Hand-over note: visit to the online drone brand

The customer sells first-person-view craft straight to pilots who fly in living rooms, sports halls and small gardens. They want a ducted brushless quadcopter of the "whoop" kind: four small guarded propellers, a live camera and one lithium cell. Most of their returns are craft damaged in the post or broken in the first week's crashes.

What they need:

- 50,000 a year.
- 80 mm between diagonal motors, which is their racing class.
- No more than 120 x 120 mm in plan and 60 mm high, to suit their carton and the indoor gates.
- No more than 31 g without the cell.
- Pilots already own the cells: 580 mAh sticks of 14 g, 16.2 mm wide, 6.0 to 6.6 mm thick and up to 70 mm long, with a BT2.0 plug. A cell must go in without tools and stay in through a crash.
- 2.6 N of thrust in all, in bursts of a few seconds, and a mean draw of 12.5 W at 3.8 V in ordinary flying.
- It must work with 5.8 GHz analogue goggles and a 2.4 GHz handset.
- Motors and propellers from the trade must fit as spares: three M1.4 screws on a 6.6 mm circle, and a plain 1.5 mm shaft.
- A pilot must be able to change a propeller, a motor or the camera at home with a small screwdriver and no soldering.
- The propellers must not touch a flat wall that the craft slides along.
- It must still fly after hitting a wall at 5 m/s, and after a 1 m drop in its carton.

# The design

**45 g in the air, 2.6 N asked for**

At the mass limit the craft takes off at 31 + 14 = 45 g, or 0.44 N. Hover is 0.11 N a rotor and full throttle 0.65 N, nearly six times as much. Flight loads on the structure are small. The crash is not: 45 g at 5 m/s carries 0.56 J, which the structure has to absorb by bending. That favours tough, springy plastic over stiff plates.

**The largest propeller that 80 mm allows**

Diagonal motors 80 mm apart put neighbours 56.6 mm apart. A duct takes 6.3 mm on the diameter beyond the propeller's nominal size, for tip gap and wall. A 51 mm propeller would need 57.3 mm, so its duct would run into the next one. A 40 mm propeller fits easily, but ideal power for a given thrust rises as the diameter falls, by 12 % against 45 mm. I take a nominal 45 mm, trimmed to 44.8 mm, with three blades. The ducts are then 51.3 mm over the lip and the craft is 107.9 mm square.

The ideal power for 0.65 N through that disc is T^1.5 / √(2ρA) = 8.5 W. At about 38,000 rpm that is 2.1 mN m. A motor of 21,000 rpm per volt gives 0.455 mN m an ampere, so 4.1 mN m at 9 A: the propeller may be only half as good as the ideal. Back-EMF at that speed is 1.8 V, which leaves 2.0 V of a 3.8 V cell for resistance.

Hover at 45 g ideally takes 2.4 W for all four rotors. Camera and video take 0.5 A at 5 V, or 2.5 W. The 12.5 W budget therefore leaves about 10 W for real propellers, motors and manoeuvres.

**One frame that gives**

Separate ducts on a carbon plate would be stiffer, but they add screws and joints where crashes strike. I mould ducts, motor seats, cell cradle and board posts as one piece of PP. Polycarbonate would weigh a third more for the same volume (1.2 against 0.9 g/cm³).

Each ring is 3.5 mm tall and hangs on five braces, 1.5 mm wide at the seat. Bowed bars join the rings outside, and slotted flat links join them inside. The throat radius is 23.4 mm against a tip at 22.4 mm: about 1.0 mm of gap, a little less where the braces run in. The lip stands 3.2 mm outside the tips, and the tips turn within the ring's height, so a flat wall at the side meets the rings only.

**Holding a soft cell**

On top, a 70 mm cell would compete with camera and board for the middle of the craft. I slide it underneath, from nose to tail. It covers about 2 % of each propeller's outflow, which I accept.

The cradle is 16.1 mm wide and 6.3 mm high, with a 0.5 mm bump on each lower strap. That leaves 5.8 mm, so the straps bow to grip cells of 6.0 to 6.6 mm. Upper and lower straps are staggered along the cell, so a two-plate mould forms them without slides.

**Pressing on a propeller without hurting the bearings**

The trade's plain shaft means a press-fit hub. Its bore is 1.45 mm over the last 2.4 mm, on a 1.5 mm shaft. I estimate 35 to 50 N to push it on, and 80 N at the tight limit. At 35 N the friction holds 35 x 0.75 = 26 mN m when new, against 4.5 mN m of peak motor torque. My estimate for a warm, damp hub at the loose limit is only 6 mN m, a third above that peak. Conditioned hubs must be tried at this limit before release; if they slip, the limit has to be tightened.

That push must not cross 4 mm ball bearings. The shaft runs through the motor and stands 0.2 mm out under the frame's seat, where a small anvil takes the force. The 1.49 mm journal slides in the bearing bores. In flight, thrust pulls the shaft up against a clip and shim under the lower bearing. The bearings' middles are 4.7 mm apart and the propeller overhangs them, so a sideways knock on the blades reaches the upper bearing two to three times over.

The rotor turns outside an 11 mm stator with nine teeth. Twelve magnets sit 0.15 mm from it in a steel ring with a 0.6 mm wall. The sheets are 0.35 mm thick. Sheets of 0.2 mm would cut eddy losses to a third, but need ten or more to a stack instead of six.

**Camera, board and antenna under one cap**

One 1.0 mm board carries flight controller, four speed controllers, receiver and video transmitter. A stack of two would add height, mass and connectors. It lies on three silicone dampers, meant to keep rotor vibration from the gyro (to be tested), and the canopy's screws hold it down through them.

The camera looks 30 degrees up, so it sees level when the craft leans 30 degrees forward; level flight then takes 1.15 times hover thrust. A moulded bracket backs the camera against a push on the lens, for which I take 20 N. The height limit lets the antenna stand above the canopy instead of being folded: its tip is at 54 mm. Its rubber foot gives in a crash or a tight box.

**Leads, and plugs that are too small**

Each motor's three twisted leads run in along a brace to a 1.25 mm pitch plug under the board. The battery leads are 46 mm long, enough to reach the end of a 70 mm cell. Camera leads and coax have slack, so the canopy can be held beside the board while they are plugged in.

The mean current is 12.5 / 3.8 = 3.3 A. Full throttle would take 4 x 9 = 36 A through a battery plug rated at 9 A, or 15 A in bursts. The motor plugs would be overloaded too. A larger battery plug would not match the pilots' cells. Hot plugs beside a lithium cell can start a fire, so the flight controller caps the total at 15 A in bursts and 9 A otherwise, and each motor at what a heating test of its plug allows. All the caps are set before release. A blown fuse drops the craft, so the one on the board, beside the battery's plus pad, is meant to blow only on a short, which downs the craft anyway. It is a 20 A chip, which bursts load to 15 / 20 = 75 %. Whether the pilots' cells blow it fast enough on a short is to be tested.

**Making 50,000**

- Frame, canopy, bracket and propellers are injection moulded. They need draft and thin, even walls; the canopy also needs three slides.
- Propellers are PA6. It takes up water and grows, so the bore is gauged after conditioning.
- Motor bases and rotor tops are turned from aluminium, then milled. Bearing seats and tube come from one chucking, to keep them in line.
- Shafts are headed from wire, hardened and ground. Stator sheets come from a progressive die, and flux rings from tube.
- Bearings, magnets, clips, screws, plugs, fuse, camera and antenna are bought.

**Assembly and home repair**

Motors are built first and screwed to the frame from below. The board with its dampers drops over the posts. The camera goes into its bracket and the bracket into the canopy; then come the antenna, the plugs and three canopy screws. Motor plugs push in from below and propellers go on last.

A motor comes off with three screws and a plug, without opening the canopy. The camera takes five screws and a plug.

**Against the brief**

- Volume: the processes suit it; not costed. Gluing 2.4 million magnets a year needs good fixtures.
- Diagonal 80 mm: met.
- Size: met, 107.9 mm square and 54 mm high.
- Mass: 27.56 g against 31 g. The board is drawn without its chips, so the 3.4 g to spare must cover any that this figure leaves out; a populated board has to be weighed.
- Cells: all the thicknesses are squeezed, by 0.2 to 0.8 mm, and the width by 0.1 mm. They are meant to slide in without tools, but the push that the thickest needs is still to be measured. Grip in a crash is to be tested, also after months, since PP relaxes.
- Thrust of 2.6 N: missed under the cap. At 36 A the battery plug would carry 2.4 times its burst rating, and might not last even a few seconds. The thrust at 15 A is to be tested; would the buyer accept it, or cells with a larger plug? Those bring back 2.6 N only if the motor plugs also stand 9 A each and a larger fuse replaces the 20 A chip, which 36 A would load to 180 %.
- Mean draw of 12.5 W: to be tested.
- Goggles and handset: both radios are aboard; to be tested. The video chips' pin order must be checked on data sheets before boards are ordered.
- Trade motors and propellers: met, with the 6.6 mm circle and 1.5 mm shaft.
- Home repair: met for motor and camera. A propeller is prised off with the screwdriver, but a tight one needs a pin under 4 mm wide beneath the shaft to press it on; to be tested with users. The carton therefore holds a small screwdriver whose 3 mm blade can be reversed in its handle, with a flat end to set under the shaft; it isn't in the model yet.
- Flat wall: met.
- 5 m/s crash and carton drop: to be tested.

The model still lacks the carton's screwdriver, and a battery plug, motor plugs and fuse that carry full throttle.

design.py (build123d, millimetres) builds the pieces and their assembly, and ends with product, the parts list, where each made piece names the folder of its shop programs. Its other words: bodies: what moves as one, the first standing still; joins: how the copies of a body hold; joints: a tree, each at 0 in the pose drawn; flexible: thin and springy; cables: drawn only; order: each copy with the way it comes from, and how far; show: about six seconds of the product at work; yearly: how many are made in a year; spec: the ratings, loads, sizes and flows of such a product; drives: what moves each axis; tools: tool points with their payload; balances: it walks, flies, swims or balances; tolerances: datums, sizes and fits that matter, by piece. Part 1 of 2:

FILE: design.py
"""Single-cell ducted brushless quadcopter, 80 mm between diagonal motors. The nose points to -y."""
import functools
import math

from build123d import *


# ---------------------------------------------------------------- layout
DIAGONAL = 80
ARM = DIAGONAL / 2 / math.sqrt(2)
# name: side in x, side in y, spin seen from above (1 is counter-clockwise), angle of the propeller, angle of the bell
ROTORS = {"front left": (1, -1, 1, 0, -52), "rear left": (1, 1, -1, 110, -119), "rear right": (-1, 1, 1, 67, -85), "front right": (-1, -1, -1, 60, 24)}
DRAFT = 1.2
SLOPE = math.tan(math.radians(DRAFT))
LEAD_IN = 0.3  # the length of the cone at the mouth of each fit
WIDE_LEAD, SLIM_LEAD = (LEAD_IN * math.tan(math.radians(angle)) for angle in (30, 15))  # what it takes off the radius; the slim one is for thin walls

# ---------------------------------------------------------------- frame
RING_BOTTOM, RING_TOP, PARTING = 13.1, 16.6, 16.2
DUCT_R, RING_FOOT_R, LIP_R = 23.4, 24.75, 25.65
INNER_BRACE = 141.5  # of the front left duct; the other ducts mirror it
BRACE_TURNS = (0, 78.5, -78.5, 146, -146)
BRACE_W, BRACE_EDGE = 1.5, 0.4  # at the seat; the draft widens it toward the ring
SEAT_BOTTOM, SEAT_TOP, SEAT_R, LOBE_R, RELIEF_D = 1.8, 3.4, 4.2, 1.75, 3.6
SEAT_BLEND, ROOT_TO = 1.0, 6
BRACE_UPPER = [(3, SEAT_TOP - 0.1), (9, 3.6), (15, 4.6), (19.5, 6.3), (22.1, 8.9), (DUCT_R - 0.36, RING_BOTTOM)]
BRACE_LOWER = [(3, SEAT_BOTTOM + 0.1), (9, 1.9), (15.4, 2.7), (20.6, 4.5), (23.9, 7.6), (25.1, RING_BOTTOM)]
BRACE_EDGES = [(BRACE_UPPER, (DUCT_R + 0.75, 15.7), (0.5, 1)), (BRACE_LOWER, (LIP_R - 0.4, 15.7), (0.04, 1))]  # both fade into the ring
MOTOR_PCD, MOTOR_SCREW, MOTOR_PITCH, SCREW_CLEAR = 6.6, 1.4, 0.3, 1.6  # three M1.4 on a 6.6 circle: the micro motor standard
LINK_TOP, BAR_W, BAR_H, BAR_FLARE = 16.45, 1.6, 3.0, 0.4
END_BAR, SIDE_BAR = (9.6, 45.2, 42.6), (6.4, 39.6, 41.0)  # half span, distance of the ends and of the middle from the centre
KEYHOLE_AT, KEYHOLE_D, KEYHOLE_GAP, KEYHOLE_T, KEYHOLE_BACK = 25.1, 2.3, 1.3, 1.5, 21.8
POST_AT, POST_D, POST_TOP, PILOT_D, PILOT_DEPTH = 18.1, 2.8, 16.9, 1.1, 3.8
POSTS = [(POST_AT, 0), (-POST_AT, 0), (0, POST_AT)]
PAD_D, PAD_TOP, BRIDGE_BOTTOM, BRIDGE_W, EAR_ROOM_R = 4.6, 13.0, 11.3, 2.0, 3.3
SLOT_W, SLOT_H, STRAP_T = 16.1, 6.3, 1.0  # the slot of a 1S 480 to 680 mAh stick cell; it grips a pouch of 16.2 x 6.5
RAMP_L, RAMP_H = 0.8, 0.3  # on both edges of each strap, so that none cuts the cell's foil
BUMP_H, BUMP_CREST, BUMP_FOOT = 0.5, (5, 0.5), 10  # in the middle of each lower strap, which bows under it and so grips cells of 6.0 to 6.6
SLOT_TOP = STRAP_T + SLOT_H
RAIL_X, RAIL_W, RAIL_BOTTOM, RAIL_END = 8.85, 1.95, 6.2, 13.8
LOWER_STRAP, UPPER_STRAP = (5.2, 9.2), (1.6, 4.2)  # from and to along y; staggered, so that the mould needs no slide
SHUT_OFF, SHUT_LAP = 3, 0.05  # the mould's halves meet at this lean on both sides of each lower loop, this far outside its strap
BAY, BAY_FLOOR = 19.8, 8.5  # the room for the board reaches to |x| + |y| = BAY

# ---------------------------------------------------------------- motor 1102, 21000 KV; z = 0 is the face on the seat
SHAFT_D, SHAFT_TIP = 1.5, 13.6  # plain and ground: the seat of 1.5 mm whoop propellers
JOURNAL_D = SHAFT_D - 0.01  # it slides through bearing bores of 1.492 to 1.5, so that no push goes through the balls
SHAFT_FOOT = -1.8  # it stands out under the seat, where an anvil or a fingertip takes the push on the propeller past the bearings
GROOVE_D, GROOVE_W = 1.2, 0.4  # the groove of a JIS B 2805 E-clip, size 1.2
UNDERCUT_D = 1.44  # as wide as that groove; it clears the upper bearing's corner
BEARING_D, BEARING_W, RACE_D = 4, 1.2, 2.4  # 681X ball bearing, 1.5 x 4 x 1.2
BALL_D, BALL_CIRCLE, RACEWAY_D = 0.6, 2.75, 0.64
LOWER_BEARING, UPPER_BEARING = 0, 4.7
BEARING_SEAT = BEARING_D + 0.02  # room for retaining compound
CLIP_D, CLIP_T, WASHER_T, END_PLAY = 3.0, 0.3, 0.25, 0.1  # the washer is a shim, chosen from 0.15 to 0.35 in steps of 0.05 for an end play of 0.05 to 0.1
GROOVE_Z = LOWER_BEARING - WASHER_T - END_PLAY - CLIP_T
BASE_T, BASE_HUB_D, BASE_LOBE_R, BASE_ROOT_R = 1.6, 6.0, 1.4, 1.0
TUBE_D, SHOULDER_D, BASE_BORE = 4.8, 5.1, 3.5
STATOR_D, STATOR_Z, SHEET_T, SHEETS = 11, 3.75, 0.35, 6
TEETH, TOOTH_W, YOKE_D, SHOE_T, SLOT_MOUTH, SLOT_CORNER = 9, 0.9, 6.2, 0.6, 0.8, 0.18
STATOR_BORE = TUBE_D + 0.06  # room for glue
INDEX_D, EPOXY_T = 0.6, 0.08  # the notch that lines the sheets up on the stacking mandrel, and the stack's coat
STACK = SHEET_T * SHEETS
TUBE_TOP = UPPER_BEARING + BEARING_W
WIRE_D = 0.4  # two strands of 0.2 enamelled wire, side by side; 8 turns a tooth
BELL_D, BELL_BORE, RING_Z, RING_H = 13.8, 12.6, 3.4, 3.0  # the ring's wall carries the flux from magnet to magnet
POLES, AIR_GAP, MAGNET_ARC, MAGNET_H, SPIGOT_H = 12, 0.15, 21, 2.3, 0.5  # at this arc the rotor hardly cogs on nine teeth
SPIGOT_D, RING_CHAMFER = BELL_BORE + 0.05, 0.15  # a press fit centres the flux ring
COMB_H, POCKET_PLAY = 0.8, 0.3  # twelve teeth on the spigot space the magnets, with this play in degrees on each side
RIM_Z = RING_Z + RING_H
RIM_H, RIM_CHAMFER, CROWN_D, CROWN_Z = 0.9, 0.45, 4.4, 8.35
MAGNET_TOP = RIM_Z - SPIGOT_H
COMB_Z = MAGNET_TOP - COMB_H
RECESS_D, RECESS_Z, BOSS_D, TOP_BORE = 11.6, 6.85, 3.8, 2
STEP_D, STEP_H, FLANGE_D, FLANGE_T = 2.3, 0.2, 2.8, 0.3  # the shaft's step stands on the upper bearing's inner ring alone; its flange stops the rotor top
BOSS_Z = TUBE_TOP + STEP_H + FLANGE_T
COLLAR_D, COLLAR_TOP = TOP_BORE + 0.03, CROWN_Z - 0.1  # pressed into the reamed rotor top
WINDOW_IN, WINDOW_OUT, WINDOW_CORNER = 2.65, 5.75, 0.8
NARROW_HALF, WIDE_HALF = 7, 31  # half the angle between two corners' centres: inside on a narrow window, outside on a wide one
TERMINAL_T, TERMINAL_D, TAB_W, TAB_END = 0.8, 9.7, 4.0, 9.0  # 0.8 laminate
TERMINAL_PITCH, TERMINAL_PAD, TAIL_R, TAIL_TURN, TAIL_PAD, TAIL_HOLE = 1.06, 7.9, 3.73, 23, 1.15, 0.85
TAILS = (-TAIL_TURN, 0, TAIL_TURN)
COVER_FROM, COVER_WALL, COVER_BOTTOM = 6.3, 0.15, 0.5
KV, CELL_VOLTS, FULL_VOLTS, RATED_AMPS, PEAK_AMPS = 21000, 3.8, 4.35, 5.5, 10
THRUST, CELL_KG = 0.65, 0.014  # newtons a rotor at full throttle, near 38,000 rpm and 9 A; the 580 mAh cell, which is sold separately

# ---------------------------------------------------------------- propeller; z = 0 is the face on the bell
PROP_D, BLADES = 45, 3
HUB_D, HUB_NECK_D, HUB_STEP, HUB_H = 5.6, 4.4, 1.3, SHAFT_TIP - CROWN_Z
GUIDE_BORE, GRIP_BORE, GRIP_L = SHAFT_D + 0.02, SHAFT_D - 0.05, 2.4  # the hub slides on, and grips over its last length, also when it is warm and damp
GRIP_BAND = (-0.055, 0.01)  # the limits of the gripping bore, gauged after conditioning; its core pin is lapped down until the shots lie between them
POCKET_R, POCKET_W, POCKET_ARC, POCKET_DEPTH = 1.7, 0.8, 62, 1.5
ROOT_T, TIP_T, NOSE_R, TRAIL_R, CAMBER = 0.9, 0.65, 0.2, 0.12, 0.08
AEROFOIL = [(0, 0), (0.1, 0.6), (0.25, 0.92), (0.5, 1), (0.75, 1), (0.92, 0.7), (1, 0)]  # along the chord from the trailing edge, and the share of the swelling there
# radius, angle and height of the leading edge, angle and height of the trailing edge
BLADE = [(2.3, 63, 4.4, -17, 2.3), (3.6, 63, 4.6, -12.5, 2.2), (5, 61.5, 4.95, -7, 2.05), (7, 57, 5.25, -2.4, 1.9), (9, 51, 5.45, 0, 1.8), (11, 43.7, 5.55, 1.4, 1.75), (13, 36.3, 5.45, 2.2, 1.75),
         (15, 30.2, 5.15, 2.7, 1.75), (17, 25.4, 4.65, 2.7, 1.8), (19, 21.5, 4.1, 2.6, 1.85), (21, 17.7, 3.5, 2.5, 1.95), (PROP_D / 2 + 0.6, 14.8, 3.05, 2.5, 2.05)]

# ---------------------------------------------------------------- canopy
CANOPY_Z, CANOPY_TOP, CANOPY_WALL = POST_TOP, 38.1, 0.85
# Control outlines of the left half, from nose to tail: foot, skirt, cheek, shoulder (two), valley, brow, roof
CANOPY_ROWS = [
    [(x, y, CANOPY_Z) for x, y in ((0, -22.9), (3.5, -21.8), (6.3, -18), (8.5, -14.2), (11.1, -10.3), (14.2, -7), (16.9, -4.2), (15.1, 0.3), (12, 5), (7.8, 10.8), (3.9, 15.2), (0, 16))],
    [(0, -22.8, 17.8), (3.5, -21.7, 17.8), (6.3, -17.9, 18), (8.4, -14.1, 19), (11, -10.3, 19), (13.3, -6.9, 19), (14.4, -3.7, 18.9), (13.6, 0.6, 19), (11.4, 5, 19), (7.6, 10.6, 19), (3.8, 15, 18), (0, 15.8, 18)],
    [(0, -22.6, 18.8), (3.5, -21.5, 18.8), (6.3, -17.8, 19.3), (8.3, -14, 22.5), (10.8, -10.2, 26.1), (12.3, -6.7, 27.1), (12.5, -3.2, 27.1), (12.2, 1, 26.1), (10.9, 5.1, 24.5), (7.4, 10.4, 22), (3.7, 14.8, 19.3), (0, 15.6, 19.3)],
    [(0, -22.4, 19.8), (3.4, -21.3, 19.8), (6.2, -17.8, 20.6), (8.2, -13.9, 25.6), (10.7, -10.1, 30.1), (12.1, -6.7, 31.4), (12.3, -3, 31.2), (11.8, 1.2, 29.9), (10.5, 5.2, 27.9), (7.2, 10.2, 24.8), (3.6, 14.5, 20.6), (0, 15.4, 20.6)],
    [(0, -22.2, 20.8), (3.4, -21.2, 20.8), (6.2, -17.7, 21.9), (8.1, -13.9, 26.9), (10.5, -10.1, 31.4), (11.7, -6.7, 32.7), (11.8, -3, 32.6), (11.4, 1.2, 31.2), (10.1, 5.2, 29.1), (6.9, 10, 25.8), (3.4, 14.3, 21.6), (0, 15.1, 21.6)],
    [(0, -21.6, 23.5), (3.3, -20.6, 23.5), (6.1, -17.4, 25.1), (7.9, -13.8, 29.1), (9.3, -10, 32.1), (9.8, -6.6, 33.1), (9.8, -3, 33), (9.4, 1.1, 31.7), (8.3, 5, 29.8), (5.8, 9.7, 26.9), (2.9, 13.9, 23.8), (0, 14.7, 23.8)],
    [(0, -20.3, 27.5), (3.3, -19.4, 27.6), (5.9, -16.9, 29.1), (7.7, -13.6, 32.4), (8.8, -9.8, 34.7), (9.2, -6.5, 35.4), (9.2, -3, 35.2), (8.7, 1, 34), (7.5, 4.7, 31.8), (5.2, 8.9, 29.2), (2.5, 12.5, 27.2), (0, 13.3, 27.2)],
    [(0, -17.5, 34), (2.5, -17, 34), (4.5, -15.1, 34.9), (5.4, -12.4, 36.3), (5.8, -9.3, 37), (5.9, -6.4, 37.2), (5.8, -3.5, 37), (5.5, -0.5, 36.3), (4.9, 2.5, 35), (3.5, 5.5, 33.7), (1.8, 7.5, 32.9), (0, 8.1, 33)],
    *[[(w * math.sin(k * math.pi / 11), -6 - h * math.cos(k * math.pi / 11), CANOPY_TOP) for k in range(12)] for w, h in ((3.2, 6), (0.6, 1))]]
TAB_R, TAB_T, TAB_EDGE, TAB_BLEND, TAB_SWEEP = 3.1, 0.9, 0.35, 2, (-57, 205)  # the sweep is where the side tab's round end starts, and how far it runs
TAIL_TAB_T, SCREW_WELL_D = 2.0, 4  # the rear tab is deeper, and its screw's head lies in a well
LENS_AT, CAMERA_TILT, EYE_W, EYE_H, EYE_Z = (0, -17.3, 31.3), 30, 10.7, 10.1, 30.55
VENT = [(-13.8, 21.1), (-12.9, 24.4), (-11.3, 26.7), (-9.1, 27.5), (-6.9, 26.8), (-6.1, 24.9), (-7, 22.8), (-9, 21.1), (-11.3, 20.5)]  # y, z
CHEEK_HOLE, CHEEK_HOLE_D = (-1.4, 29.2), 1.9
ARCH = [(-0.8, CANOPY_Z - 1), (-0.3, 19.5), (0.8, 23.2), (2.8, 25.8), (6, 25.6), (9.6, 22.6), (12.2, CANOPY_Z - 1)]
ROOF_SLOTS = [(6.7, -10.3, 1.3, 3.2), (3.2, 3.1, 2.1, 2.8)]  # x, y, width, length
BOSS_AT, CANOPY_BOSS_D, BRACKET_Z, BRACKET_T = (8.6, -7), 3.0, 27.6, 1.0
BRACKET_EAR_R, BRACKET_EAR_T = 2.2, 2.0
CANOPY_SCREW_L, BRACKET_SCREW_L = 4, 5
RIB_T, ROOF_RIB_X, ROOF_RIB_NOSE, HOOK_DOWN, HOOK_BACK = 0.7, 3.4, -12.2, 1.2, 2.5  # two ribs under the roof hook over the lens holder's upper front edge
ANTENNA_AT, ANTENNA_LEAN, MAST_D = (0, 8.3, 32.7), 29, 2.7
STUB_D, STUB_DEPTH, STUB_SQUEEZE, BARB, BARB_L = 3.4, 5.9, 0.2, 0.3, 1.3  # its rubber foot; the U.FL plug passes through the same seat
SEAT_L, LEDGE_D, STUB_COLLAR_T = 3, 4.8, 0.9  # the foot's collar lies on a ledge, and its barb catches under the seat
STUB_FOOT = (0, ANTENNA_AT[1], ANTENNA_AT[2] - STUB_DEPTH)
SLEEVE_D, SLEEVE_FROM, SLEEVE_TO, WHIP_D, ANTENNA_L = 4.4, 1.5, 9.6, 2.6, 23.6

# ---------------------------------------------------------------- camera and electronics
LENS_D, LENS_H, GLASS_D, NECK_D, HOLDER_W, HOLDER_FROM, SENSOR_AT = 9.4, 2.8, 6.8, 7, 8, 5.5, 10  # depths from the lens face
SENSOR_W, SENSOR_H, SENSOR_T, CHIP_W = 11, 14, 0.8, 5
FLOOR_TO, NOTCH_FROM, BEAD_X, BEAD_H = SENSOR_AT - 0.9, -1.8, 2.2, 0.15  # of the bracket
JAW_GAP, JAW_Y, JAW_FOOT = HOLDER_W - 0.1, -12.2, 23.2
BOARD_Z, BOARD_T, BOARD_HALF, BOARD_TURN, EAR_R = 14.4, 1.0, 13.3, 45, 2.9  # the 26 x 26 whoop pattern, three of its corners
DAMPER_D, DAMPER_WAIST, NOTCH_W, DAMPER_SQUEEZE = 4.8, 3.7, 2.8, 0.2  # the squeeze is on each end, and on the diameters of bore and waist
# Places on the board, in its own coordinates
SOCKET_SPOTS = [(6, -12, 180), (12, -6, 270), (-6, 12, 0), (-12, 6, 90)]  # middle pin and turn, in the order of ROTORS
SOCKET_SIZE, SOCKET_OFFSET, PLUG_PITCH, PLUG_OUT = (5.5, 3.2, 4.2), 0.45, 1.25, 1.2  # three-pin 1.25 mm wire-to-board socket
BATTERY_PADS = [(11.25, 4.75), (11.25, 8.25)]  # plus, minus
CAMERA_SPOT, COAX_SPOT = (1, 7.75, 90), (7, 6.5, 270)  # middle and turn of the camera's and the antenna's socket
AERIAL_PAD = (-5.5, -12.25)
FUSE_SPOT, FUSE_SIZE = (11.25, 1.2, 90), (3.2, 1.6, 0.6)  # a 1206 chip on top, beside the plus pad
CAMERA_AMPS, AMPLIFIER_AMPS = 0.1, 0.4
CAMERA_SOCKET_SIZE, CAMERA_PITCH = (4.6, 2, 2.7), 0.8  # JST SUR, three pins, upright
POWER_PLUG_AT, POWER_PLUG_SIZE = (-1.5, -5, 11), (7, 6.2, 3.2)  # BT2.0, stowed under the board while no cell is in
LEAD_D, LEAD_TWISTS = 0.8, 5 / 3
LEAD_RUN = [(12, 139, 5.4), (17, 132, 5.1), (22, 126, 4.6), (26, 124.5, 5.6)]  # radius, angle and height of the twisted leads in the front left duct
AERIAL_RUN = [(5.2, -11, 11), (5.6, -5, 10.2), (5.6, 3, 10.2), (4.2, 9, 9.4), (2.4, 15, 8.6)]  # a quarter wave, tucked under the board
# The battery leads are 46 long: drawn out under the tail, they bring the plug round to the end of a 70 mm cell
BATTERY_RUNS = [[(5.8, 13, 10.2), (7.3, 17.6, 8.9), (5.8, 21.4, 9.5), (0.3, 22.7, 10.3), (-3, 19, 10.5), (-1.2, 8.4, 10.6)],
                [(3.2, 15.8, 10), (3.5, 19.2, 8.4), (0.8, 23.6, 8.5), (-4.7, 23, 9.7), (-6.6, 16, 10.3), (-3.9, 8.4, 10.6)]]
# The coax and the camera's leads have slack, to hold the canopy beside the board while they are plugged in
COAX_RUN = [(2.4, 8.2, 22.2), (7, 5, 19.6), (6.4, -1.2, 17.8), (0.6, -3.4, 17.6), (-1.4, 1.6, 17.4)]
CAMERA_RUN = [(4.6, -5.4, 19.8), (8, -1.4, 22), (4.2, 2.4, 24), (-1.6, 3.4, 23.8)]

CAMERA_PLANE = Plane(LENS_AT, (1, 0, 0), (0, -math.cos(math.radians(CAMERA_TILT)), math.sin(math.radians(CAMERA_TILT))))
UP = (Align.CENTER, Align.CENTER, Align.MIN)
DOWN = (Align.CENTER, Align.CENTER, Align.MAX)


def polar(r, degrees, *z):
    return (r * math.cos(math.radians(degrees)), r * math.sin(math.radians(degrees)), *z)


def turned(points):
    """A solid of revolution about z from its (radius, z) outline."""
    return Solid.revolve(Face(Wire.make_polygon([(r, 0, z) for r, z in points])), 360, Axis.Z)


def frustum(lower, z0, upper, z1):
    """The solid between two polygons at two heights."""
    return Solid.make_loft([Wire.make_polygon([(*p, z) for p in ring]) for ring, z in ((lower, z0), (upper, z1))], ruled=True)


def drafted_box(x0, x1, y0, y1, z0, z1):
    """A box of these sizes at its bottom, which widens upward by the draft."""
    ring = lambda g: [(x0 - g, y0 - g), (x1 + g, y0 - g), (x1 + g, y1 + g), (x0 - g, y1 + g)]
    return frustum(ring(0), z0, ring((z1 - z0) * SLOPE), z1)


def inner_brace(sx, sy):
    """The direction of a duct's inner brace and of its motor's tab."""
    x, y = polar(1, INNER_BRACE)
    return math.degrees(math.atan2(-sy * y, sx * x))


MOTOR_PLACES = [Location((sx * ARM, sy * ARM, 0), (0, 0, inner_brace(sx, sy))) for sx, sy, *_ in ROTORS.values()]
SCREW_SPOTS = [polar(MOTOR_PCD / 2, 60 + 120 * k) for k in range(3)]


# ================================================================ frame
@functools.cache
def brace():
    with BuildPart() as part:
        with BuildSketch(Plane.XZ):
            with BuildLine():
                upper, lower = (Spline(*points, end, tangents=((1, 0), way)) for points, end, way in BRACE_EDGES)
                Line(upper @ 0, lower @ 0)
                Line(upper @ 1, lower @ 1)
            make_face()
        extrude(amount=BRACE_W, both=True)
        add(drafted_box(0, LIP_R + 1, -BRACE_W / 2, BRACE_W / 2, SEAT_BOTTOM - 1, RING_TOP), mode=Mode.INTERSECT)
        fillet([e for e in part.edges() if e.length > 15], BRACE_EDGE)
    return part.part


@functools.cache
def duct():
    """A ring with its bell mouth, five braces and the motor seat; the inner brace lies along +x."""
    with BuildPart() as part:
        with BuildSketch(Plane.XZ):
            with BuildLine():
                ThreePointArc((DUCT_R, RING_BOTTOM), (DUCT_R + 0.3, 15), (LIP_R - 1, RING_TOP - 0.25))
                ThreePointArc((LIP_R - 1, RING_TOP - 0.25), (LIP_R - 0.4, RING_TOP), (LIP_R, PARTING))
                ThreePointArc((LIP_R, PARTING), (RING_FOOT_R + 0.3, 14.8), (RING_FOOT_R, RING_BOTTOM))
                Line((RING_FOOT_R, RING_BOTTOM), (DUCT_R, RING_BOTTOM))
            make_face()
        revolve(axis=Axis.Z)
        add([brace().rotate(Axis.Z, turn) for turn in BRACE_TURNS])
        with BuildSketch(Plane.XY.offset(SEAT_BOTTOM)):
            Circle(SEAT_R)
            with Locations(SCREW_SPOTS):
                Circle(LOBE_R)
            for turn in BRACE_TURNS:  # the seat blends into each brace
                SlotCenterPoint(polar(ROOT_TO - 1.5, turn), polar(ROOT_TO, turn), BRACE_W - 0.15)
            offset(amount=SEAT_BLEND)
            offset(amount=-SEAT_BLEND)
        extrude(amount=SEAT_TOP - SEAT_BOTTOM)
        with Locations((0, 0, SEAT_TOP)):
            Cylinder(RELIEF_D / 2, SEAT_TOP, align=DOWN, mode=Mode.SUBTRACT)
            with Locations(SCREW_SPOTS):
                Cylinder(SCREW_CLEAR / 2, SEAT_TOP, align=DOWN, mode=Mode.SUBTRACT)
    return part.part


def bowed_bar(half, ends, middle):
    """A bar between two rings on the +y side, bowed in plan, flared into the rings and narrower below."""
    def outline(w, z):
        near, far = (Edge.make_three_point_arc((-half, ends + s * (w / 2 + BAR_FLARE), z), (0, middle + s * w / 2, z), (half, ends + s * (w / 2 + BAR_FLARE), z)) for s in (-1, 1))
        return Wire([near, Edge.make_line(near @ 1, far @ 1), far, Edge.make_line(far @ 0, near @ 0)])
    return Solid.make_loft([outline(BAR_W - 2 * BAR_H * SLOPE, LINK_TOP - BAR_H), outline(BAR_W, LINK_TOP)], ruled=True)


@functools.cache
def keyhole_link():
    """The flat spring link between two rings, on the +y side."""
    with BuildPart() as part:
        with BuildSketch(Plane.XY.offset(LINK_TOP)):
            with BuildLine():
                ThreePointArc((0, KEYHOLE_BACK), (2.6, KEYHOLE_BACK + 0.9), (4, KEYHOLE_BACK + 2.7))
                Polyline((4, KEYHOLE_BACK + 2.7), (3.3, 30.2), (2.4, 30))
                Spline((2.4, 30), (1.2, 28.7), (KEYHOLE_GAP / 2, 27.2), (KEYHOLE_GAP / 2 + 0.1, KEYHOLE_AT))
                Polyline((KEYHOLE_GAP / 2 + 0.1, KEYHOLE_AT), (0, KEYHOLE_AT), (0, KEYHOLE_BACK))
            make_face()
            mirror(about=Plane.YZ)
            with Locations((0, KEYHOLE_AT)):
                Circle(KEYHOLE_D / 2, mode=Mode.SUBTRACT)
        extrude(amount=-KEYHOLE_T)
    return part.part


def duct_throats():
    """The air in the four bell mouths, which nothing may enter."""
    throat = turned([(0, 9), (DUCT_R + 0.35, 9), (DUCT_R + 0.45, RING_BOTTOM + 1), (LIP_R - 0.75, PARTING - 0.1), (LIP_R - 0.45, RING_TOP + 1), (0, RING_TOP + 1)])
    return [throat.moved(place) for place in MOTOR_PLACES]


def board_bay():
    """The hollow that the board lies in, between the rails' rising ends."""
    ring = lambda reach, x: [(x, x - reach), (x, reach - x), (x - 5, reach - x + 5), (5 - x, reach - x + 5), (-x, reach - x), (-x, x - reach), (5 - x, x - reach - 5), (x - 5, x - reach - 5)]
    return frustum(ring(BAY - 0.4, 10.8), 12.4, ring(BAY, 11), RING_TOP + 1).fuse(frustum(ring(BAY - 4, 10.6), BAY_FLOOR, ring(BAY - 0.4, 10.8), 12.4))


def ear_rooms():
    return [Solid.make_cone(EAR_ROOM_R, EAR_ROOM_R + 0.2, RING_TOP + 1 - PAD_TOP, Plane((x, y, PAD_TOP))) for x, y in POSTS]


def loop_rooms():
    """The inside of the cradle's two lower loops, with the ramps and bumps of their floors."""
    (y0, y1), low, top = LOWER_STRAP, STRAP_T - 1.5 * RAMP_H, BAY_FLOOR + 3.5
    (length, width), middle = BUMP_CREST, (y0 + y1) / 2
    oblong = lambda x, y: [(-x, middle - y), (x, middle - y), (x, middle + y), (-x, middle + y)]
    foot = STRAP_T - RAMP_H * (1 + SHUT_LAP / RAMP_L)
    lap = SHUT_LAP + (top - foot) * math.tan(math.radians(SHUT_OFF))
    with BuildPart() as room:
        with BuildSketch(Plane.YZ):
            Polygon((y0 - SHUT_LAP, foot), (y0 + RAMP_L, STRAP_T), (y1 - RAMP_L, STRAP_T), (y1 + SHUT_LAP, foot), (y1 + lap, top), (y0 - lap, top), align=None)
        extrude(amount=SLOT_W, both=True)
        add(drafted_box(-SLOT_W / 2, SLOT_W / 2, 0, RAIL_END, low - 0.1, top + 1), mode=Mode.INTERSECT)
        add(frustum(oblong(BUMP_FOOT / 2, (y1 - y0 + RAMP_L) / 2 - 0.1), low - 0.2, oblong(length / 2, width / 2), STRAP_T + BUMP_H), mode=Mode.SUBTRACT)
    return [room.part.solid(), room.part.solid().rotate(Axis.Z, 180)]


@functools.cache
def centre_parts():
    """Cradle, bridges, links and bars: all that joins the four ducts."""
    post = POST_TOP - PAD_TOP
    with BuildPart() as part:
        with BuildSketch(Plane.YZ):  # the rails
            Polygon((-RAIL_END, LINK_TOP - 0.15), (-RAIL_END + 0.3, 10.5), (-LOWER_STRAP[1] - 0.3, RAIL_BOTTOM), (LOWER_STRAP[1] + 0.3, RAIL_BOTTOM), (RAIL_END - 0.3, 10.5), (RAIL_END, LINK_TOP - 0.15), align=None)
        extrude(amount=RAIL_X + RAIL_W, both=True)
        half = RAIL_W / 2 - (LINK_TOP - RAIL_BOTTOM) * SLOPE
        add(Compound([drafted_box(s * RAIL_X - half, s * RAIL_X + half, -20, 20, RAIL_BOTTOM - 0.5, RING_TOP) for s in (1, -1)]), mode=Mode.INTERSECT)
        for s in (1, -1):
            add(drafted_box(-SLOT_W / 2 - STRAP_T, SLOT_W / 2 + STRAP_T, *sorted(s * y for y in LOWER_STRAP), 0, RAIL_BOTTOM + 0.6))
        with BuildSketch(Plane.YZ):  # the upper straps
            y0, y1 = UPPER_STRAP
            Polygon((y0, SLOT_TOP + RAMP_H), (y0 + RAMP_L, SLOT_TOP), (y1 - RAMP_L, SLOT_TOP), (y1, SLOT_TOP + RAMP_H), (y1 + 0.04, BAY_FLOOR + 1), (y0 - 0.04, BAY_FLOOR + 1), align=None)
            mirror(about=Plane.YZ)
        extrude(amount=RAIL_X, both=True)
        bridge = drafted_box(-5.8, 5.8, POST_AT - BRIDGE_W / 2, POST_AT + BRIDGE_W / 2, BRIDGE_BOTTOM, LINK_TOP - 0.15)
        add([bridge.rotate(Axis.Z, turn) for turn in (0, 90, -90)])
        add([board_bay(), *ear_rooms(), *loop_rooms()], mode=Mode.SUBTRACT)
        add([keyhole_link().rotate(Axis.Z, turn) for turn in (0, 90, 180, 270)])
        add([bowed_bar(*END_BAR).rotate(Axis.Z, turn) for turn in (0, 180)] + [bowed_bar(*SIDE_BAR).rotate(Axis.Z, turn) for turn in (90, 270)])
        add(duct_throats(), mode=Mode.SUBTRACT)
        with Locations([(x, y, PAD_TOP) for x, y in POSTS]):
            Cylinder(PAD_D / 2, PAD_TOP - BRIDGE_BOTTOM - 0.3, align=DOWN)
            add(turned([(0, 0), (POST_D / 2, 0), (POST_D / 2 - 0.04, post - LEAD_IN), (POST_D / 2 - 0.04 - SLIM_LEAD, post), (0, post)]))
    return part.part


@functools.cache
def make_frame():
    with BuildPart() as part:
        add(centre_parts())
        add([duct().moved(place) for place in MOTOR_PLACES])
        with Locations([(x, y, POST_TOP) for x, y in POSTS]):
            Cone(PILOT_D / 2 - 0.02, PILOT_D / 2 + 0.02, PILOT_DEPTH, align=DOWN, mode=Mode.SUBTRACT)
    return part.part


# ================================================================ propellers
def mean_line(row):
    """The cambered line across the blade, between the centres of its round trailing and leading edges."""
    r, lead, lead_z, trail, trail_z = row
    a, b = Vector(polar(r, trail, trail_z)), Vector(polar(r, lead, lead_z))
    way = (b - a).normalized()
    return Edge.make_bezier(a + way * (TRAIL_R - 0.1), a + (b - a) * 0.56 + Vector(0, 0, CAMBER * (b - a).length), b - way * (NOSE_R - 0.1))


@functools.cache
def blade():
    def section(row):
        mean, thickness = mean_line(row), TIP_T + (ROOT_T - TIP_T) * (1 - row[0] / BLADE[-1][0]) ** 1.5
        span = (mean @ 1 - mean @ 0).cross(Vector(0, 0, 1)).normalized()
        half = lambda t, share: (TRAIL_R + (NOSE_R - TRAIL_R) * t) * (1 - share) + share * thickness / 2
        back, face = (Edge.make_spline([mean @ t + span.cross(mean % t) * side * half(t, share) for t, share in AEROFOIL], parameters=[t for t, _ in AEROFOIL]) for side in (1, -1))
        return Wire([back, Edge.make_three_point_arc(back @ 1, mean @ 1 + (mean % 1) * NOSE_R, face @ 1), face, Edge.make_three_point_arc(face @ 0, mean @ 0 - (mean % 0) * TRAIL_R, back @ 0)])
    with BuildPart() as part:
        add(Solid.make_loft([section(row) for row in BLADE]))
        Cylinder(PROP_D / 2 - 0.1, 2 * HUB_H, align=UP, mode=Mode.INTERSECT)
        for row_angle, way in ((BLADE[-2][1], 1), (BLADE[-2][3], -1)):  # the tip's two rounded corners
            with BuildSketch():
                with BuildLine():
                    corner = ThreePointArc(polar(PROP_D / 2 - 1.7, row_angle + 0.9 * way + 0.2 * (way > 0)), polar(PROP_D / 2 - 0.55, row_angle - (2.1 if way > 0 else -0.7)), polar(PROP_D / 2, row_angle - (6 if way > 0 else -4.5)))
                    Polyline(corner @ 1, polar(PROP_D / 2 + 2, row_angle + 5 * way), corner @ 0)
                make_face()
            extrude(amount=2 * HUB_H, dir=(0, 0, 1), mode=Mode.SUBTRACT)
    return part.part


def hub_outline():
    return [(0, 0), (HUB_NECK_D / 2 - 0.05, 0), (HUB_NECK_D / 2, HUB_STEP - 0.5), (HUB_D / 2, HUB_STEP), (HUB_D / 2, HUB_H - 0.2), (HUB_D / 2 - 0.2, HUB_H), (0, HUB_H)]


@functools.cache
def make_propeller_ccw():
    with BuildPart() as part:
        add(turned(hub_outline()))
        add([blade().rotate(Axis.Z, 360 / BLADES * k) for k in range(BLADES)])
        with BuildSketch(Plane.XY.offset(HUB_H)):
            for k in range(BLADES):
                SlotArc(Edge.make_circle(POCKET_R, start_angle=120 * k - POCKET_ARC / 2 + 15, end_angle=120 * k + POCKET_ARC / 2 + 15), POCKET_W)
        extrude(amount=-POCKET_DEPTH, mode=Mode.SUBTRACT)
        guide, grip, step = GUIDE_BORE / 2, GRIP_BORE / 2, HUB_H - GRIP_L
        add(turned([(0, 0), (guide + WIDE_LEAD, 0), (guide, LEAD_IN), (guide, step - LEAD_IN), (grip, step), (grip, HUB_H), (0, HUB_H)]), mode=Mode.SUBTRACT)
    return part.part


@functools.cache
def make_propeller_cw():
    with BuildPart() as part:
        add(make_propeller_ccw())
        mirror(about=Plane.XZ, mode=Mode.REPLACE)
    return part.part


# ================================================================ motor
def base_outline():
    """The three-armed foot of the motor base."""
    with BuildSketch() as sketch:
        Circle(BASE_HUB_D / 2)
        for x, y in SCREW_SPOTS:
            SlotCenterPoint((x / 2, y / 2), (x, y), 2 * BASE_LOBE_R)
        fillet([v for v in sketch.vertices() if abs(math.hypot(v.X, v.Y) - BASE_HUB_D / 2) < 0.01 and min(math.dist((v.X, v.Y), s) for s in SCREW_SPOTS) < 2], BASE_ROOT_R)
    return sketch.sketch


def make_motor_base():
    with BuildPart() as part:
        extrude(base_outline(), amount=BASE_T)
        Cylinder(SHOULDER_D / 2, STATOR_Z, align=UP)
        Cylinder(TUBE_D / 2, TUBE_TOP, align=UP)
        chamfer(part.edges().sort_by(Axis.Z)[-1], SLIM_LEAD, LEAD_IN, reference=part.faces().sort_by(Axis.Z)[-1])
        seat = BEARING_SEAT / 2
        add(turned([(0, 0), (seat + WIDE_LEAD, 0), (seat, LEAD_IN), (seat, LOWER_BEARING + BEARING_W), (BASE_BORE / 2, LOWER_BEARING + BEARING_W),
                    (BASE_BORE / 2, UPPER_BEARING), (seat, UPPER_BEARING), (seat, TUBE_TOP - LEAD_IN), (seat + SLIM_LEAD, TUBE_TOP), (0, TUBE_TOP)]), mode=Mode.SUBTRACT)
        with Locations(SCREW_SPOTS):
            Cylinder(MOTOR_SCREW / 2, BASE_T, align=UP, mode=Mode.SUBTRACT)
    return part.part


def slot_outline():
    """One winding slot between two teeth, about +x, open through the rim."""
    pitch, shoe = 180 / TEETH, STATOR_D / 2 - SHOE_T
    flank = lambda along, s: (Vector(along, -TOOTH_W / 2).rotate(Axis.Z, pitch).X, s * Vector(along, -TOOTH_W / 2).rotate(Axis.Z, pitch).Y)
    half = lambda s: [flank(YOKE_D / 2, s), flank(shoe, s), (shoe + 0.05, s * SLOT_MOUTH / 2), (STATOR_D / 2 + 0.3, s * SLOT_MOUTH / 2)]
    return half(-1) + half(1)[::-1]


def make_lamination():
    with BuildPart() as part:
        with BuildSketch() as sheet:
            Circle(STATOR_D / 2)
            Circle(STATOR_BORE / 2, mode=Mode.SUBTRACT)
            with PolarLocations(0, TEETH, 180 / TEETH):
                Polygon(*slot_outline(), align=None, mode=Mode.SUBTRACT)
            fillet([v for v in sheet.vertices() if YOKE_D / 2 - 0.1 < math.hypot(v.X, v.Y) < STATOR_D / 2 - 0.1], SLOT_CORNER)
            with Locations((STATOR_BORE / 2, 0)):
                Circle(INDEX_D / 2, mode=Mode.SUBTRACT)
        extrude(amount=SHEET_T)
    return part.part


def make_winding():
    """Nine coils in delta, their crossovers, and three tails that go down through the terminal board, and so set the stator's angle."""
    with BuildPart() as coil:
        for k, build in enumerate((0.4, 0.55, 0.7, 0.7)):  # the layers build up toward the rim, where the slot is wider
            with BuildSketch(Plane.YZ.offset(YOKE_D / 2 + 0.1 + k * WIRE_D)):
                RectangleRounded(TOOTH_W + 2 * build, STACK + 2 * build, TOOTH_W / 2 + build - 0.05)
            turn = extrude(amount=WIRE_D, mode=Mode.PRIVATE)
            add(turn.solid().fillet(0.14, [e for e in turn.edges() if e.bounding_box().size.X < 0.01]))
        Box(STATOR_D, TOOTH_W + 2 * EPOXY_T, STACK + 2 * EPOXY_T, mode=Mode.SUBTRACT)
    with BuildPart() as part:
        add([coil.part.moved(Location((0, 0, STATOR_Z + STACK / 2), (0, 0, 360 / TEETH * k))) for k in range(TEETH)])
        add(turned([(TAIL_R - 0.2, STATOR_Z - 0.75), (TAIL_R + 0.2, STATOR_Z - 0.75), (TAIL_R + 0.2, STATOR_Z - 0.4), (TAIL_R - 0.2, STATOR_Z - 0.4)]))
        with Locations([polar(TAIL_R, turn, BASE_T) for turn in TAILS]):
            Cylinder(0.17, STATOR_Z - 0.6 - BASE_T, align=UP)
        with Locations([polar(TAIL_R, turn, BASE_T + TERMINAL_T) for turn in TAILS]):
            Cone(TAIL_PAD / 2 + 0.1, 0.25, 0.35, align=UP)  # solder
    return part.part


def terminal_outline():
    with BuildSketch() as sketch:
        Circle(TERMINAL_D / 2)
        Rectangle(TAB_END, TAB_W, align=(Align.MIN, Align.CENTER))
        fillet([v for v in sketch.vertices() if v.X > 1 and abs(v.Y) > 1], 0.6)
        Circle(SHOULDER_D / 2 + 0.1, mode=Mode.SUBTRACT)
    return sketch.sketch


def make_terminal_board():
    with BuildPart() as part:
        extrude(terminal_outline(), amount=TERMINAL_T)
        with Locations([polar(TAIL_R, turn) for turn in TAILS]):
            Cylinder(TAIL_HOLE / 2, TERMINAL_T, align=UP, mode=Mode.SUBTRACT)
    return part.part


def make_tab_sleeve():
    """Adhesive-lined heat-shrink over the three solder joints under the tab."""
    with BuildPart() as part:
        with BuildSketch(Plane.YZ.offset(COVER_FROM)):
            with Locations((0, COVER_BOTTOM)):
                RectangleRounded(TAB_W + 2 * COVER_WALL, BASE_T + TERMINAL_T + COVER_WALL - COVER_BOTTOM, 0.35, align=(Align.CENTER, Align.MIN))
            with Locations((0, COVER_BOTTOM + COVER_WALL)):
                Rectangle(TAB_W, BASE_T + TERMINAL_T - COVER_BOTTOM - COVER_WALL, align=(Align.CENTER, Align.MIN), mode=Mode.SUBTRACT)
        extrude(amount=TAB_END + 0.3 - COVER_FROM)
    return part.part


def make_bearing_outer():
    with BuildPart() as part:
        Cylinder(BEARING_D / 2, BEARING_W, align=UP)
        Cylinder(RACE_D / 2 + 0.05, BEARING_W, align=UP, mode=Mode.SUBTRACT)
        with Locations((0, 0, BEARING_W / 2)):
            Torus(BALL_CIRCLE / 2, RACEWAY_D / 2, mode=Mode.SUBTRACT)
    return part.part


def make_bearing_inner():
    with BuildPart() as part:
        Cylinder(RACE_D / 2, BEARING_W, align=UP)
        Cylinder(SHAFT_D / 2, BEARING_W, align=UP, mode=Mode.SUBTRACT)
        with Locations((0, 0, BEARING_W / 2)):
            Torus(BALL_CIRCLE / 2, BALL_D / 2)
    return part.part


def shaft_outline(stock=0.0):
    """The shaft without its two grooves, with grinding stock on journal, step, collar and propeller seat."""
    r, journal, collar, step, flange = SHAFT_D / 2 + stock, JOURNAL_D / 2 + stock, COLLAR_D / 2 + stock, TUBE_TOP - stock, TUBE_TOP + STEP_H
    return [(0, SHAFT_FOOT), (journal - WIDE_LEAD, SHAFT_FOOT), (journal, SHAFT_FOOT + LEAD_IN), (journal, step), (STEP_D / 2, step), (STEP_D / 2, flange), (FLANGE_D / 2, flange), (FLANGE_D / 2, BOSS_Z),
            (collar, BOSS_Z), (collar, COLLAR_TOP - LEAD_IN), (collar - SLIM_LEAD, COLLAR_TOP), (r, COLLAR_TOP), (r, SHAFT_TIP - LEAD_IN), (r - WIDE_LEAD, SHAFT_TIP), (0, SHAFT_TIP)]


def make_shaft():
    with BuildPart() as part:
        add(turned(shaft_outline()))
        for size, z in ((GROOVE_D, GROOVE_Z), (UNDERCUT_D, TUBE_TOP - GROOVE_W)):
            with BuildSketch(Plane.XY.offset(z)):
                Circle(SHAFT_D)
                Circle(size / 2, mode=Mode.SUBTRACT)
            extrude(amount=GROOVE_W, mode=Mode.SUBTRACT)
    return part.part


def make_thrust_washer():
    with BuildPart() as part:
        Cylinder(RACE_D / 2, WASHER_T, align=UP)
        Cylinder(SHAFT_D / 2 + 0.02, WASHER_T, align=UP, mode=Mode.SUBTRACT)
    return part.part


def make_clip():
    with BuildPart() as part:
        with BuildSketch():
            Circle(CLIP_D / 2)
            Circle(GROOVE_D / 2, mode=Mode.SUBTRACT)
            Polygon((0, -0.5), (0.5, -0.5), (CLIP_D, -1.3), (CLIP_D, 1.3), (0.5, 0.5), (0, 0.5), align=None, mode=Mode.SUBTRACT)
        extrude(amount=CLIP_T)
    return part.part


def window_centres(wide):
    """The centres of a window's rounded corners, about +x."""
    r0, r1 = WINDOW_IN + WINDOW_CORNER, WINDOW_OUT - WINDOW_CORNER
    return [(r0 + 0.1, 0), polar(r1, -WIDE_HALF), polar(r1, WIDE_HALF)] if wide else [polar(r0, -NARROW_HALF), (r1, 0), polar(r0, NARROW_HALF)]


def window(wide):
    points = window_centres(wide)
    with BuildSketch() as sketch:
        with BuildLine():
            if wide:
                ThreePointArc(points[1], (WINDOW_OUT - WINDOW_CORNER, 0), points[2])
                Polyline(points[2], points[0], points[1])
            else:
                Polyline(points, close=True)
        make_face()
        offset(amount=WINDOW_CORNER)
    return sketch.sketch


def top_outline():
    """The turned outside of the rotor top, from the spigot's root up to the crown."""
    r = BELL_D / 2
    return [(SPIGOT_D / 2, RIM_Z), (r, RIM_Z), (r, RIM_Z + RIM_H - RIM_CHAMFER), (r - RIM_CHAMFER, RIM_Z + RIM_H), (CROWN_D / 2, CROWN_Z)]


def make_rotor_top():
    spigot, bore, pocket = SPIGOT_D / 2, TOP_BORE / 2, MAGNET_ARC / 2 + POCKET_PLAY
    with BuildPart() as part:
        add(turned([(bore, CROWN_Z), (bore, BOSS_Z + LEAD_IN), (bore + WIDE_LEAD, BOSS_Z), (BOSS_D / 2, BOSS_Z), (BOSS_D / 2, RECESS_Z), (RECESS_D / 2, RECESS_Z),
                    (RECESS_D / 2, COMB_Z), (spigot - WIDE_LEAD, COMB_Z), (spigot, COMB_Z + LEAD_IN), *top_outline()]))
        for k in range(6):
            extrude(window(k % 2).rotate(Axis.Z, 60 * k), amount=CROWN_Z, dir=(0, 0, 1), mode=Mode.SUBTRACT)
        with BuildSketch(Plane.XY.offset(COMB_Z)):
            with PolarLocations(0, POLES):
                Polygon(polar(WINDOW_IN, -pocket), polar(BELL_D, -pocket), polar(BELL_D, pocket), polar(WINDOW_IN, pocket), align=None)
        extrude(amount=COMB_H, mode=Mode.SUBTRACT)
    return part.part


def make_flux_ring():
    with BuildPart() as part:
        Cylinder(BELL_D / 2, RING_H, align=UP)
        Cylinder(BELL_BORE / 2, RING_H, align=UP, mode=Mode.SUBTRACT)
        chamfer(part.edges().group_by(Axis.Z)[-1].sort_by(SortBy.RADIUS)[0], RING_CHAMFER)
    return part.part

def make_magnet():
    with BuildPart() as part:
        with BuildSketch(Plane.XZ):
            with Locations((STATOR_D / 2 + AIR_GAP, 0)):
                Rectangle((BELL_BORE - STATOR_D) / 2 - AIR_GAP - 0.02, MAGNET_H, align=Align.MIN)
        revolve(axis=Axis.Z, revolution_arc=MAGNET_ARC)
    return part.part


def cross_recess(top, width, depth):
    arm = frustum([(-0.2, -0.15), (0.2, -0.15), (0.2, 0.15), (-0.2, 0.15)], top - depth, [(-width / 2, -0.2), (width / 2, -0.2), (width / 2, 0.2), (-width / 2, 0.2)], top)
    return [arm, arm.rotate(Axis.Z, 90)]


def make_motor_screw():
    with BuildPart() as part:
        add(turned([(0, -3), (0.55, -3), (MOTOR_SCREW / 2, -2.85), (MOTOR_SCREW / 2, 0), (1.25, 0), (1.25, 0.4), (1.05, 0.6), (0, 0.6)]))
        add(cross_recess(0.6, 1.5, 0.7), mode=Mode.SUBTRACT)
    return part.part


def tapping_screw(length):
    with BuildPart() as part:
        add(turned([(0, -length), (0.3, -length), (0.7, 0.6 - length), (0.7, 0), (1.8, 0), (1.8, 0.2), (1.7, 0.3), (1.3, 0.35), (1.25, 0.75), (0.95, 1), (0, 1)]))
        add(cross_recess(1, 1.7, 0.9), mode=Mode.SUBTRACT)
    return part.part


def make_canopy_screw():
    return tapping_screw(CANOPY_SCREW_L)


def make_bracket_screw():
    return tapping_screw(BRACKET_SCREW_L)


# ================================================================ canopy, camera and antenna
def blend(points, t):
    """The point at t on the uniform cubic B-spline of these control points, which repeat."""
    i, f = math.floor(t), t % 1
    weights = ((1 - f) ** 3, 3 * f ** 3 - 6 * f * f + 4, -3 * f ** 3 + 3 * f * f + 3 * f + 1, f ** 3)
    return sum((points[(i + k - 1) % len(points)] * (w / 6) for k, w in enumerate(weights)), Vector())


def canopy_point(rows, u, v):
    """The point of the surface that these control outlines span: u counts round them, v up from the foot."""
    column = [blend(row, u) for row in rows]
    return blend([2 * column[0] - column[1], *column, 2 * column[-1] - column[-2], column[-1]], v + 1)


@functools.cache
def canopy_body(wall=0.0):
    """The canopy as a solid; with a wall, the room inside it."""
    skin = [[Vector(p) for p in row] + [Vector(-x, y, z) for x, y, z in row[-2:0:-1]] for row in CANOPY_ROWS]
    count, last = len(skin[0]), len(skin) - 1

    def inward(u, v):
        here = canopy_point(skin, u, v)
        normal = Vector(0, 0, 1) if v == last else (canopy_point(skin, u + 0.01, v) - here).cross(canopy_point(skin, u, v + 0.01) - here).normalized()
        way = Vector(normal.X, normal.Y, normal.Z * min(v / 2, 1))  # level at the foot, which stays flat
        return way * (-wall / way.dot(normal))

    rows = [[p + inward(u, v) for u, p in enumerate(row)] for v, row in enumerate(skin)]
    section = lambda v: Edge.make_spline([canopy_point(rows, (j + count) / 2, v) for j in range(2 * count)], periodic=True, parameters=list(range(2 * count + 1)))
    return Solid.make_loft([Wire([section(k / 2)]) for k in range(2 * last + 1)])


def side_tabs(edge=0.0, inset=0.0):
    with BuildPart() as part:
        with BuildSketch(Plane.XY.offset(CANOPY_Z)):
            with BuildLine():
                end = CenterArc(POSTS[0], TAB_R - inset, *TAB_SWEEP)
                Polyline(end @ 1, (13, -2.4), (12.4, inset - 7.4), end @ 0)
            make_face()
            mirror(about=Plane.YZ)
        extrude(amount=TAB_T)
        if edge:
            fillet([e for e in part.edges().group_by(Axis.Z)[-1] if abs(e.center().X) > 13.5], edge)
    return part.part


def tail_tab():
    with BuildPart() as part:
        with BuildSketch(Plane.XY.offset(CANOPY_Z)):
            SlotCenterPoint((0, POST_AT - 2.5), POSTS[2], 2 * TAB_R)
        extrude(amount=TAIL_TAB_T)
        fillet(part.edges().group_by(Axis.Z)[-1], 2 * TAB_EDGE)
    return part.part


@functools.cache
def canopy_outside():
    """The canopy before it is hollowed: arches cut, tabs on, and the skirt blended into the side tabs."""
    with BuildPart() as part:
        add(canopy_body())
        add(canopy_arch(), mode=Mode.SUBTRACT)
        add(side_tabs(inset=TAB_EDGE + 0.05))
        roots = [e for e in part.edges().filter_by(GeomType.BSPLINE) if e.length > 3 and all(abs((e @ t).Z - CANOPY_Z - TAB_T) < 0.01 for t in (0, 0.5, 1))]
        fillet(roots, TAB_BLEND)
        add([side_tabs(edge=TAB_EDGE), tail_tab()])
    return part.part


def canopy_screw_holes():
    well = Solid.make_cylinder(SCREW_WELL_D / 2, TAIL_TAB_T, Plane((*POSTS[2], CANOPY_Z + TAB_T)))
    return [well, *(Solid.make_cylinder(SCREW_CLEAR / 2, TAB_T, Plane((x, y, CANOPY_Z))) for x, y in POSTS)]


def camera_point(depth, up):
    """(y, z) of a place behind the lens face."""
    p = CAMERA_PLANE.from_local_coords((0, up, -depth))
    return p.Y, p.Z


def prism(points, x0, x1):
    """The solid of a (y, z) outline between two values of x."""
    return Solid.extrude(Face(Wire.make_polygon([(x0, *p) for p in points])), (x1 - x0, 0, 0))


def canopy_bosses():
    """What stands inside the canopy, and ends in its skin: the bracket's two bosses with their webs to the cheeks, the two hooked ribs, and the pad round the antenna's seat."""
    (x, y), at = BOSS_AT, Plane((*BOSS_AT, BRACKET_Z))
    web = drafted_box(x + PILOT_D, POST_AT, y - RIB_T / 2, y + RIB_T / 2, BRACKET_Z + 0.2, CANOPY_TOP)
    boss = Solid.make_cone(CANOPY_BOSS_D / 2, CANOPY_BOSS_D / 2 + 0.2, 11, at).fuse(web).cut(Solid.make_cone(PILOT_D / 2 + 0.03, PILOT_D / 2 - 0.04, 7.2, at))
    hook = [camera_point(HOLDER_FROM + depth, HOLDER_W / 2 - down) for depth, down in ((0, HOOK_DOWN), (0, 0), (HOOK_BACK, 0))]
    rib = prism([(ROOF_RIB_NOSE - 0.2, CANOPY_TOP), (ROOF_RIB_NOSE, hook[0][1]), *hook, (hook[-1][0] + 2.5, CANOPY_TOP)], 0, x)
    rib &= drafted_box(ROOF_RIB_X - RIB_T / 2, ROOF_RIB_X + RIB_T / 2, -POST_AT, 0, hook[-1][1] - 0.1, CANOPY_TOP)
    seat, ledge = STUB_D / 2 + 0.75, LEDGE_D / 2 + 0.8
    pad = turned([(0, 0), (seat, 0), (seat + 0.04, SEAT_L - 1.3), (ledge, SEAT_L - 0.6), (ledge + 0.15, 10), (0, 10)]).moved(Pos(STUB_FOOT))
    return [boss, boss.mirror(Plane.YZ), rib, rib.mirror(Plane.YZ), pad]


@functools.cache
def canopy_arch():
    with BuildPart() as part:
        with BuildSketch(Plane.YZ):
            with BuildLine():
                edge = Spline(ARCH)
                Line(edge @ 1, edge @ 0)
            make_face()
        extrude(amount=POST_AT, both=True)
    return part.part


@functools.cache
def cheek_openings():
    """The vent and the small hole of the left cheek, running out along +x."""
    with BuildPart() as part:
        with BuildSketch(Plane.YZ.offset(6)):
            with BuildLine():
                Spline(VENT + VENT[:1])
            make_face()
        extrude(amount=30)
        with BuildSketch(Plane.YZ.offset(10)):
            with Locations(CHEEK_HOLE):
                Circle(CHEEK_HOLE_D / 2)
        extrude(amount=26)
    return part.part


def eye_opening():
    """The opening round the lens, running out along -y."""
    outline = lambda y, more: Wire([Edge.make_ellipse(EYE_W / 2 + more, EYE_H / 2 + more, Plane.XZ).moved(Pos(0, y, EYE_Z))])
    return Solid.make_loft([outline(-12.5, -0.05), outline(-40, 0.45)], ruled=True)


def antenna_seat():
    bore = (STUB_D - STUB_SQUEEZE) / 2
    return turned([(0, -0.5), (bore, -0.5), (bore, SEAT_L - 0.15), (bore + 0.15, SEAT_L), (LEDGE_D / 2, SEAT_L), (LEDGE_D / 2 + 0.2, 12), (0, 12)]).moved(Pos(STUB_FOOT))


def roof_slots():
    return [drafted_box(s * x - w / 2, s * x + w / 2, y - h / 2, y + h / 2, 31.6, CANOPY_TOP + 1) for x, y, w, h in ROOF_SLOTS for s in (1, -1)]


@functools.cache
def canopy_room():
    return canopy_body(CANOPY_WALL).cut(*canopy_bosses())


@functools.cache
def make_canopy():
    with BuildPart() as part:
        add(canopy_outside())
        add(canopy_room(), mode=Mode.SUBTRACT)
        add([cheek_openings(), cheek_openings().mirror(Plane.YZ), eye_opening(), antenna_seat(), *roof_slots(), *canopy_screw_holes()], mode=Mode.SUBTRACT)
    return part.part


def camera_prism(depths, ups, half):
    """A box that is tilted with the camera."""
    return prism([camera_point(depths[i], ups[k]) for i, k in ((0, 0), (1, 0), (1, 1), (0, 1))], -half, half)


def bracket_walls(half):
    return drafted_box(-half, half, -POST_AT, 0, BRACKET_Z - 7, BRACKET_Z + 5)


BRACKET_IN, BRACKET_FLOOR, BACKSTOP = SENSOR_W / 2 + 0.1, -HOLDER_W / 2, SENSOR_AT + SENSOR_T


def bracket_room():
    """The room for the lens holder and the camera's board, with the notch for the chip on its back."""
    return (camera_prism((0, BACKSTOP), (BRACKET_FLOOR, SENSOR_H), SENSOR_W) & bracket_walls(BRACKET_IN)).fuse(camera_prism((SENSOR_AT, BACKSTOP + BRACKET_T), (NOTCH_FROM, HOLDER_W), CHIP_W / 2 + 0.3))


@functools.cache
def make_camera_bracket():
    """A tilted box. Its back wall takes a push on the lens, its floor springs the holder up into the canopy's hooks, and two jaws centre it"""
    (x, y), wall, bottom = BOSS_AT, BRACKET_IN + BRACKET_T, BRACKET_FLOOR - BRACKET_T
    with BuildPart() as part:
        add(camera_prism((HOLDER_FROM, BACKSTOP + BRACKET_T), (bottom, HOLDER_W / 2), SENSOR_W))
        add(bracket_walls(wall), mode=Mode.INTERSECT)
        add([bracket_room(), camera_prism((FLOOR_TO, BACKSTOP), (bottom - 1, 0), SENSOR_W) & bracket_walls(BRACKET_IN)], mode=Mode.SUBTRACT)
        split(bisect_by=Plane.XY.offset(BRACKET_Z), keep=Keep.BOTTOM)
        with BuildSketch(Plane(CAMERA_PLANE.from_local_coords((0, 0, -HOLDER_FROM)), (1, 0, 0), CAMERA_PLANE.z_dir)):  # two beads along the floor
            with Locations((-BEAD_X, BRACKET_FLOOR), (BEAD_X, BRACKET_FLOOR)):
                Polygon((-0.6, -0.1), (0.6, -0.1), (0.25, BEAD_H), (-0.25, BEAD_H), align=None)
        extrude(amount=HOLDER_FROM - FLOOR_TO)
        with BuildSketch(Plane.XZ.offset(-JAW_Y)):  # the jaws, with a lead-in at the top
            Polygon((JAW_GAP / 2, BRACKET_Z - 0.8), (JAW_GAP / 2 + 0.5, BRACKET_Z), (wall - 0.3, BRACKET_Z), (wall - 0.3, JAW_FOOT), (JAW_GAP / 2 - 0.03, JAW_FOOT), align=None)
            mirror(about=Plane.YZ)
        extrude(amount=RIB_T / 2, both=True)
        with BuildSketch(Plane.XY.offset(BRACKET_Z)):  # a gusset in front of each ear
            Polygon((wall - 0.4, JAW_Y - 0.6), (wall + 0.3, JAW_Y - 0.6), (x + 1.8, y - 1), (x, y + 1), (wall - 0.4, y + 1), align=None)
            mirror(about=Plane.YZ)
        extrude(amount=-BRACKET_T)
        with Locations((x, y, BRACKET_Z), (-x, y, BRACKET_Z)):
            Cylinder(BRACKET_EAR_R, BRACKET_EAR_T, align=DOWN)
            Cylinder(SCREW_CLEAR / 2, BRACKET_EAR_T, align=DOWN, mode=Mode.SUBTRACT)
        with Locations([(s * (wall + 0.1), camera_point(HOLDER_FROM, bottom)[0], BRACKET_Z) for s in (1, -1)]):  # the toe's corners clear the canopy's nose
            Box(0.9, 0.9, 12, rotation=(0, 0, 45), mode=Mode.SUBTRACT)
    return part.part


def make_camera_lens():
    """Barrel and holder; z = 0 is the lens face."""
    with BuildPart() as part:
        add(turned([(0, -1.2), (2.1, -1.2), (2.1, -0.9), (GLASS_D / 2 - 0.3, -0.7), (GLASS_D / 2, 0), (LENS_D / 2 - 0.2, 0), (LENS_D / 2, -0.2), (LENS_D / 2, -LENS_H), (NECK_D / 2, -LENS_H), (NECK_D / 2, -HOLDER_FROM), (0, -HOLDER_FROM)]))
        with Locations((0, 0, -HOLDER_FROM)):
            Box(HOLDER_W, HOLDER_W, SENSOR_AT - HOLDER_FROM, align=DOWN)
    return part.part


def make_camera_glass():
    with BuildPart() as part:
        with BuildSketch(Plane.XZ):
            with BuildLine():
                Polyline((0, -0.25), (0, -1.2), (2.1, -1.2), (2.1, -0.9))
                TangentArc((0, -0.25), (2.1, -0.9), tangent=(1, 0))
            make_face()
        revolve(axis=Axis.Z)
    return part.part


def make_camera_board():
    with BuildPart() as part:
        with Locations((0, 0, -SENSOR_AT)):
            Box(SENSOR_W, SENSOR_H, SENSOR_T, align=DOWN)
            with Locations((-3, 5.5), (0, 5.5), (3, 5.5), (-3.8, -6.1), (3.8, -6.1)):
                Box(1.6, 0.9, 0.7, align=UP)
        with Locations((0, 1, -SENSOR_AT - SENSOR_T)):
            Box(CHIP_W, CHIP_W, 0.8, align=DOWN)
    return part.part
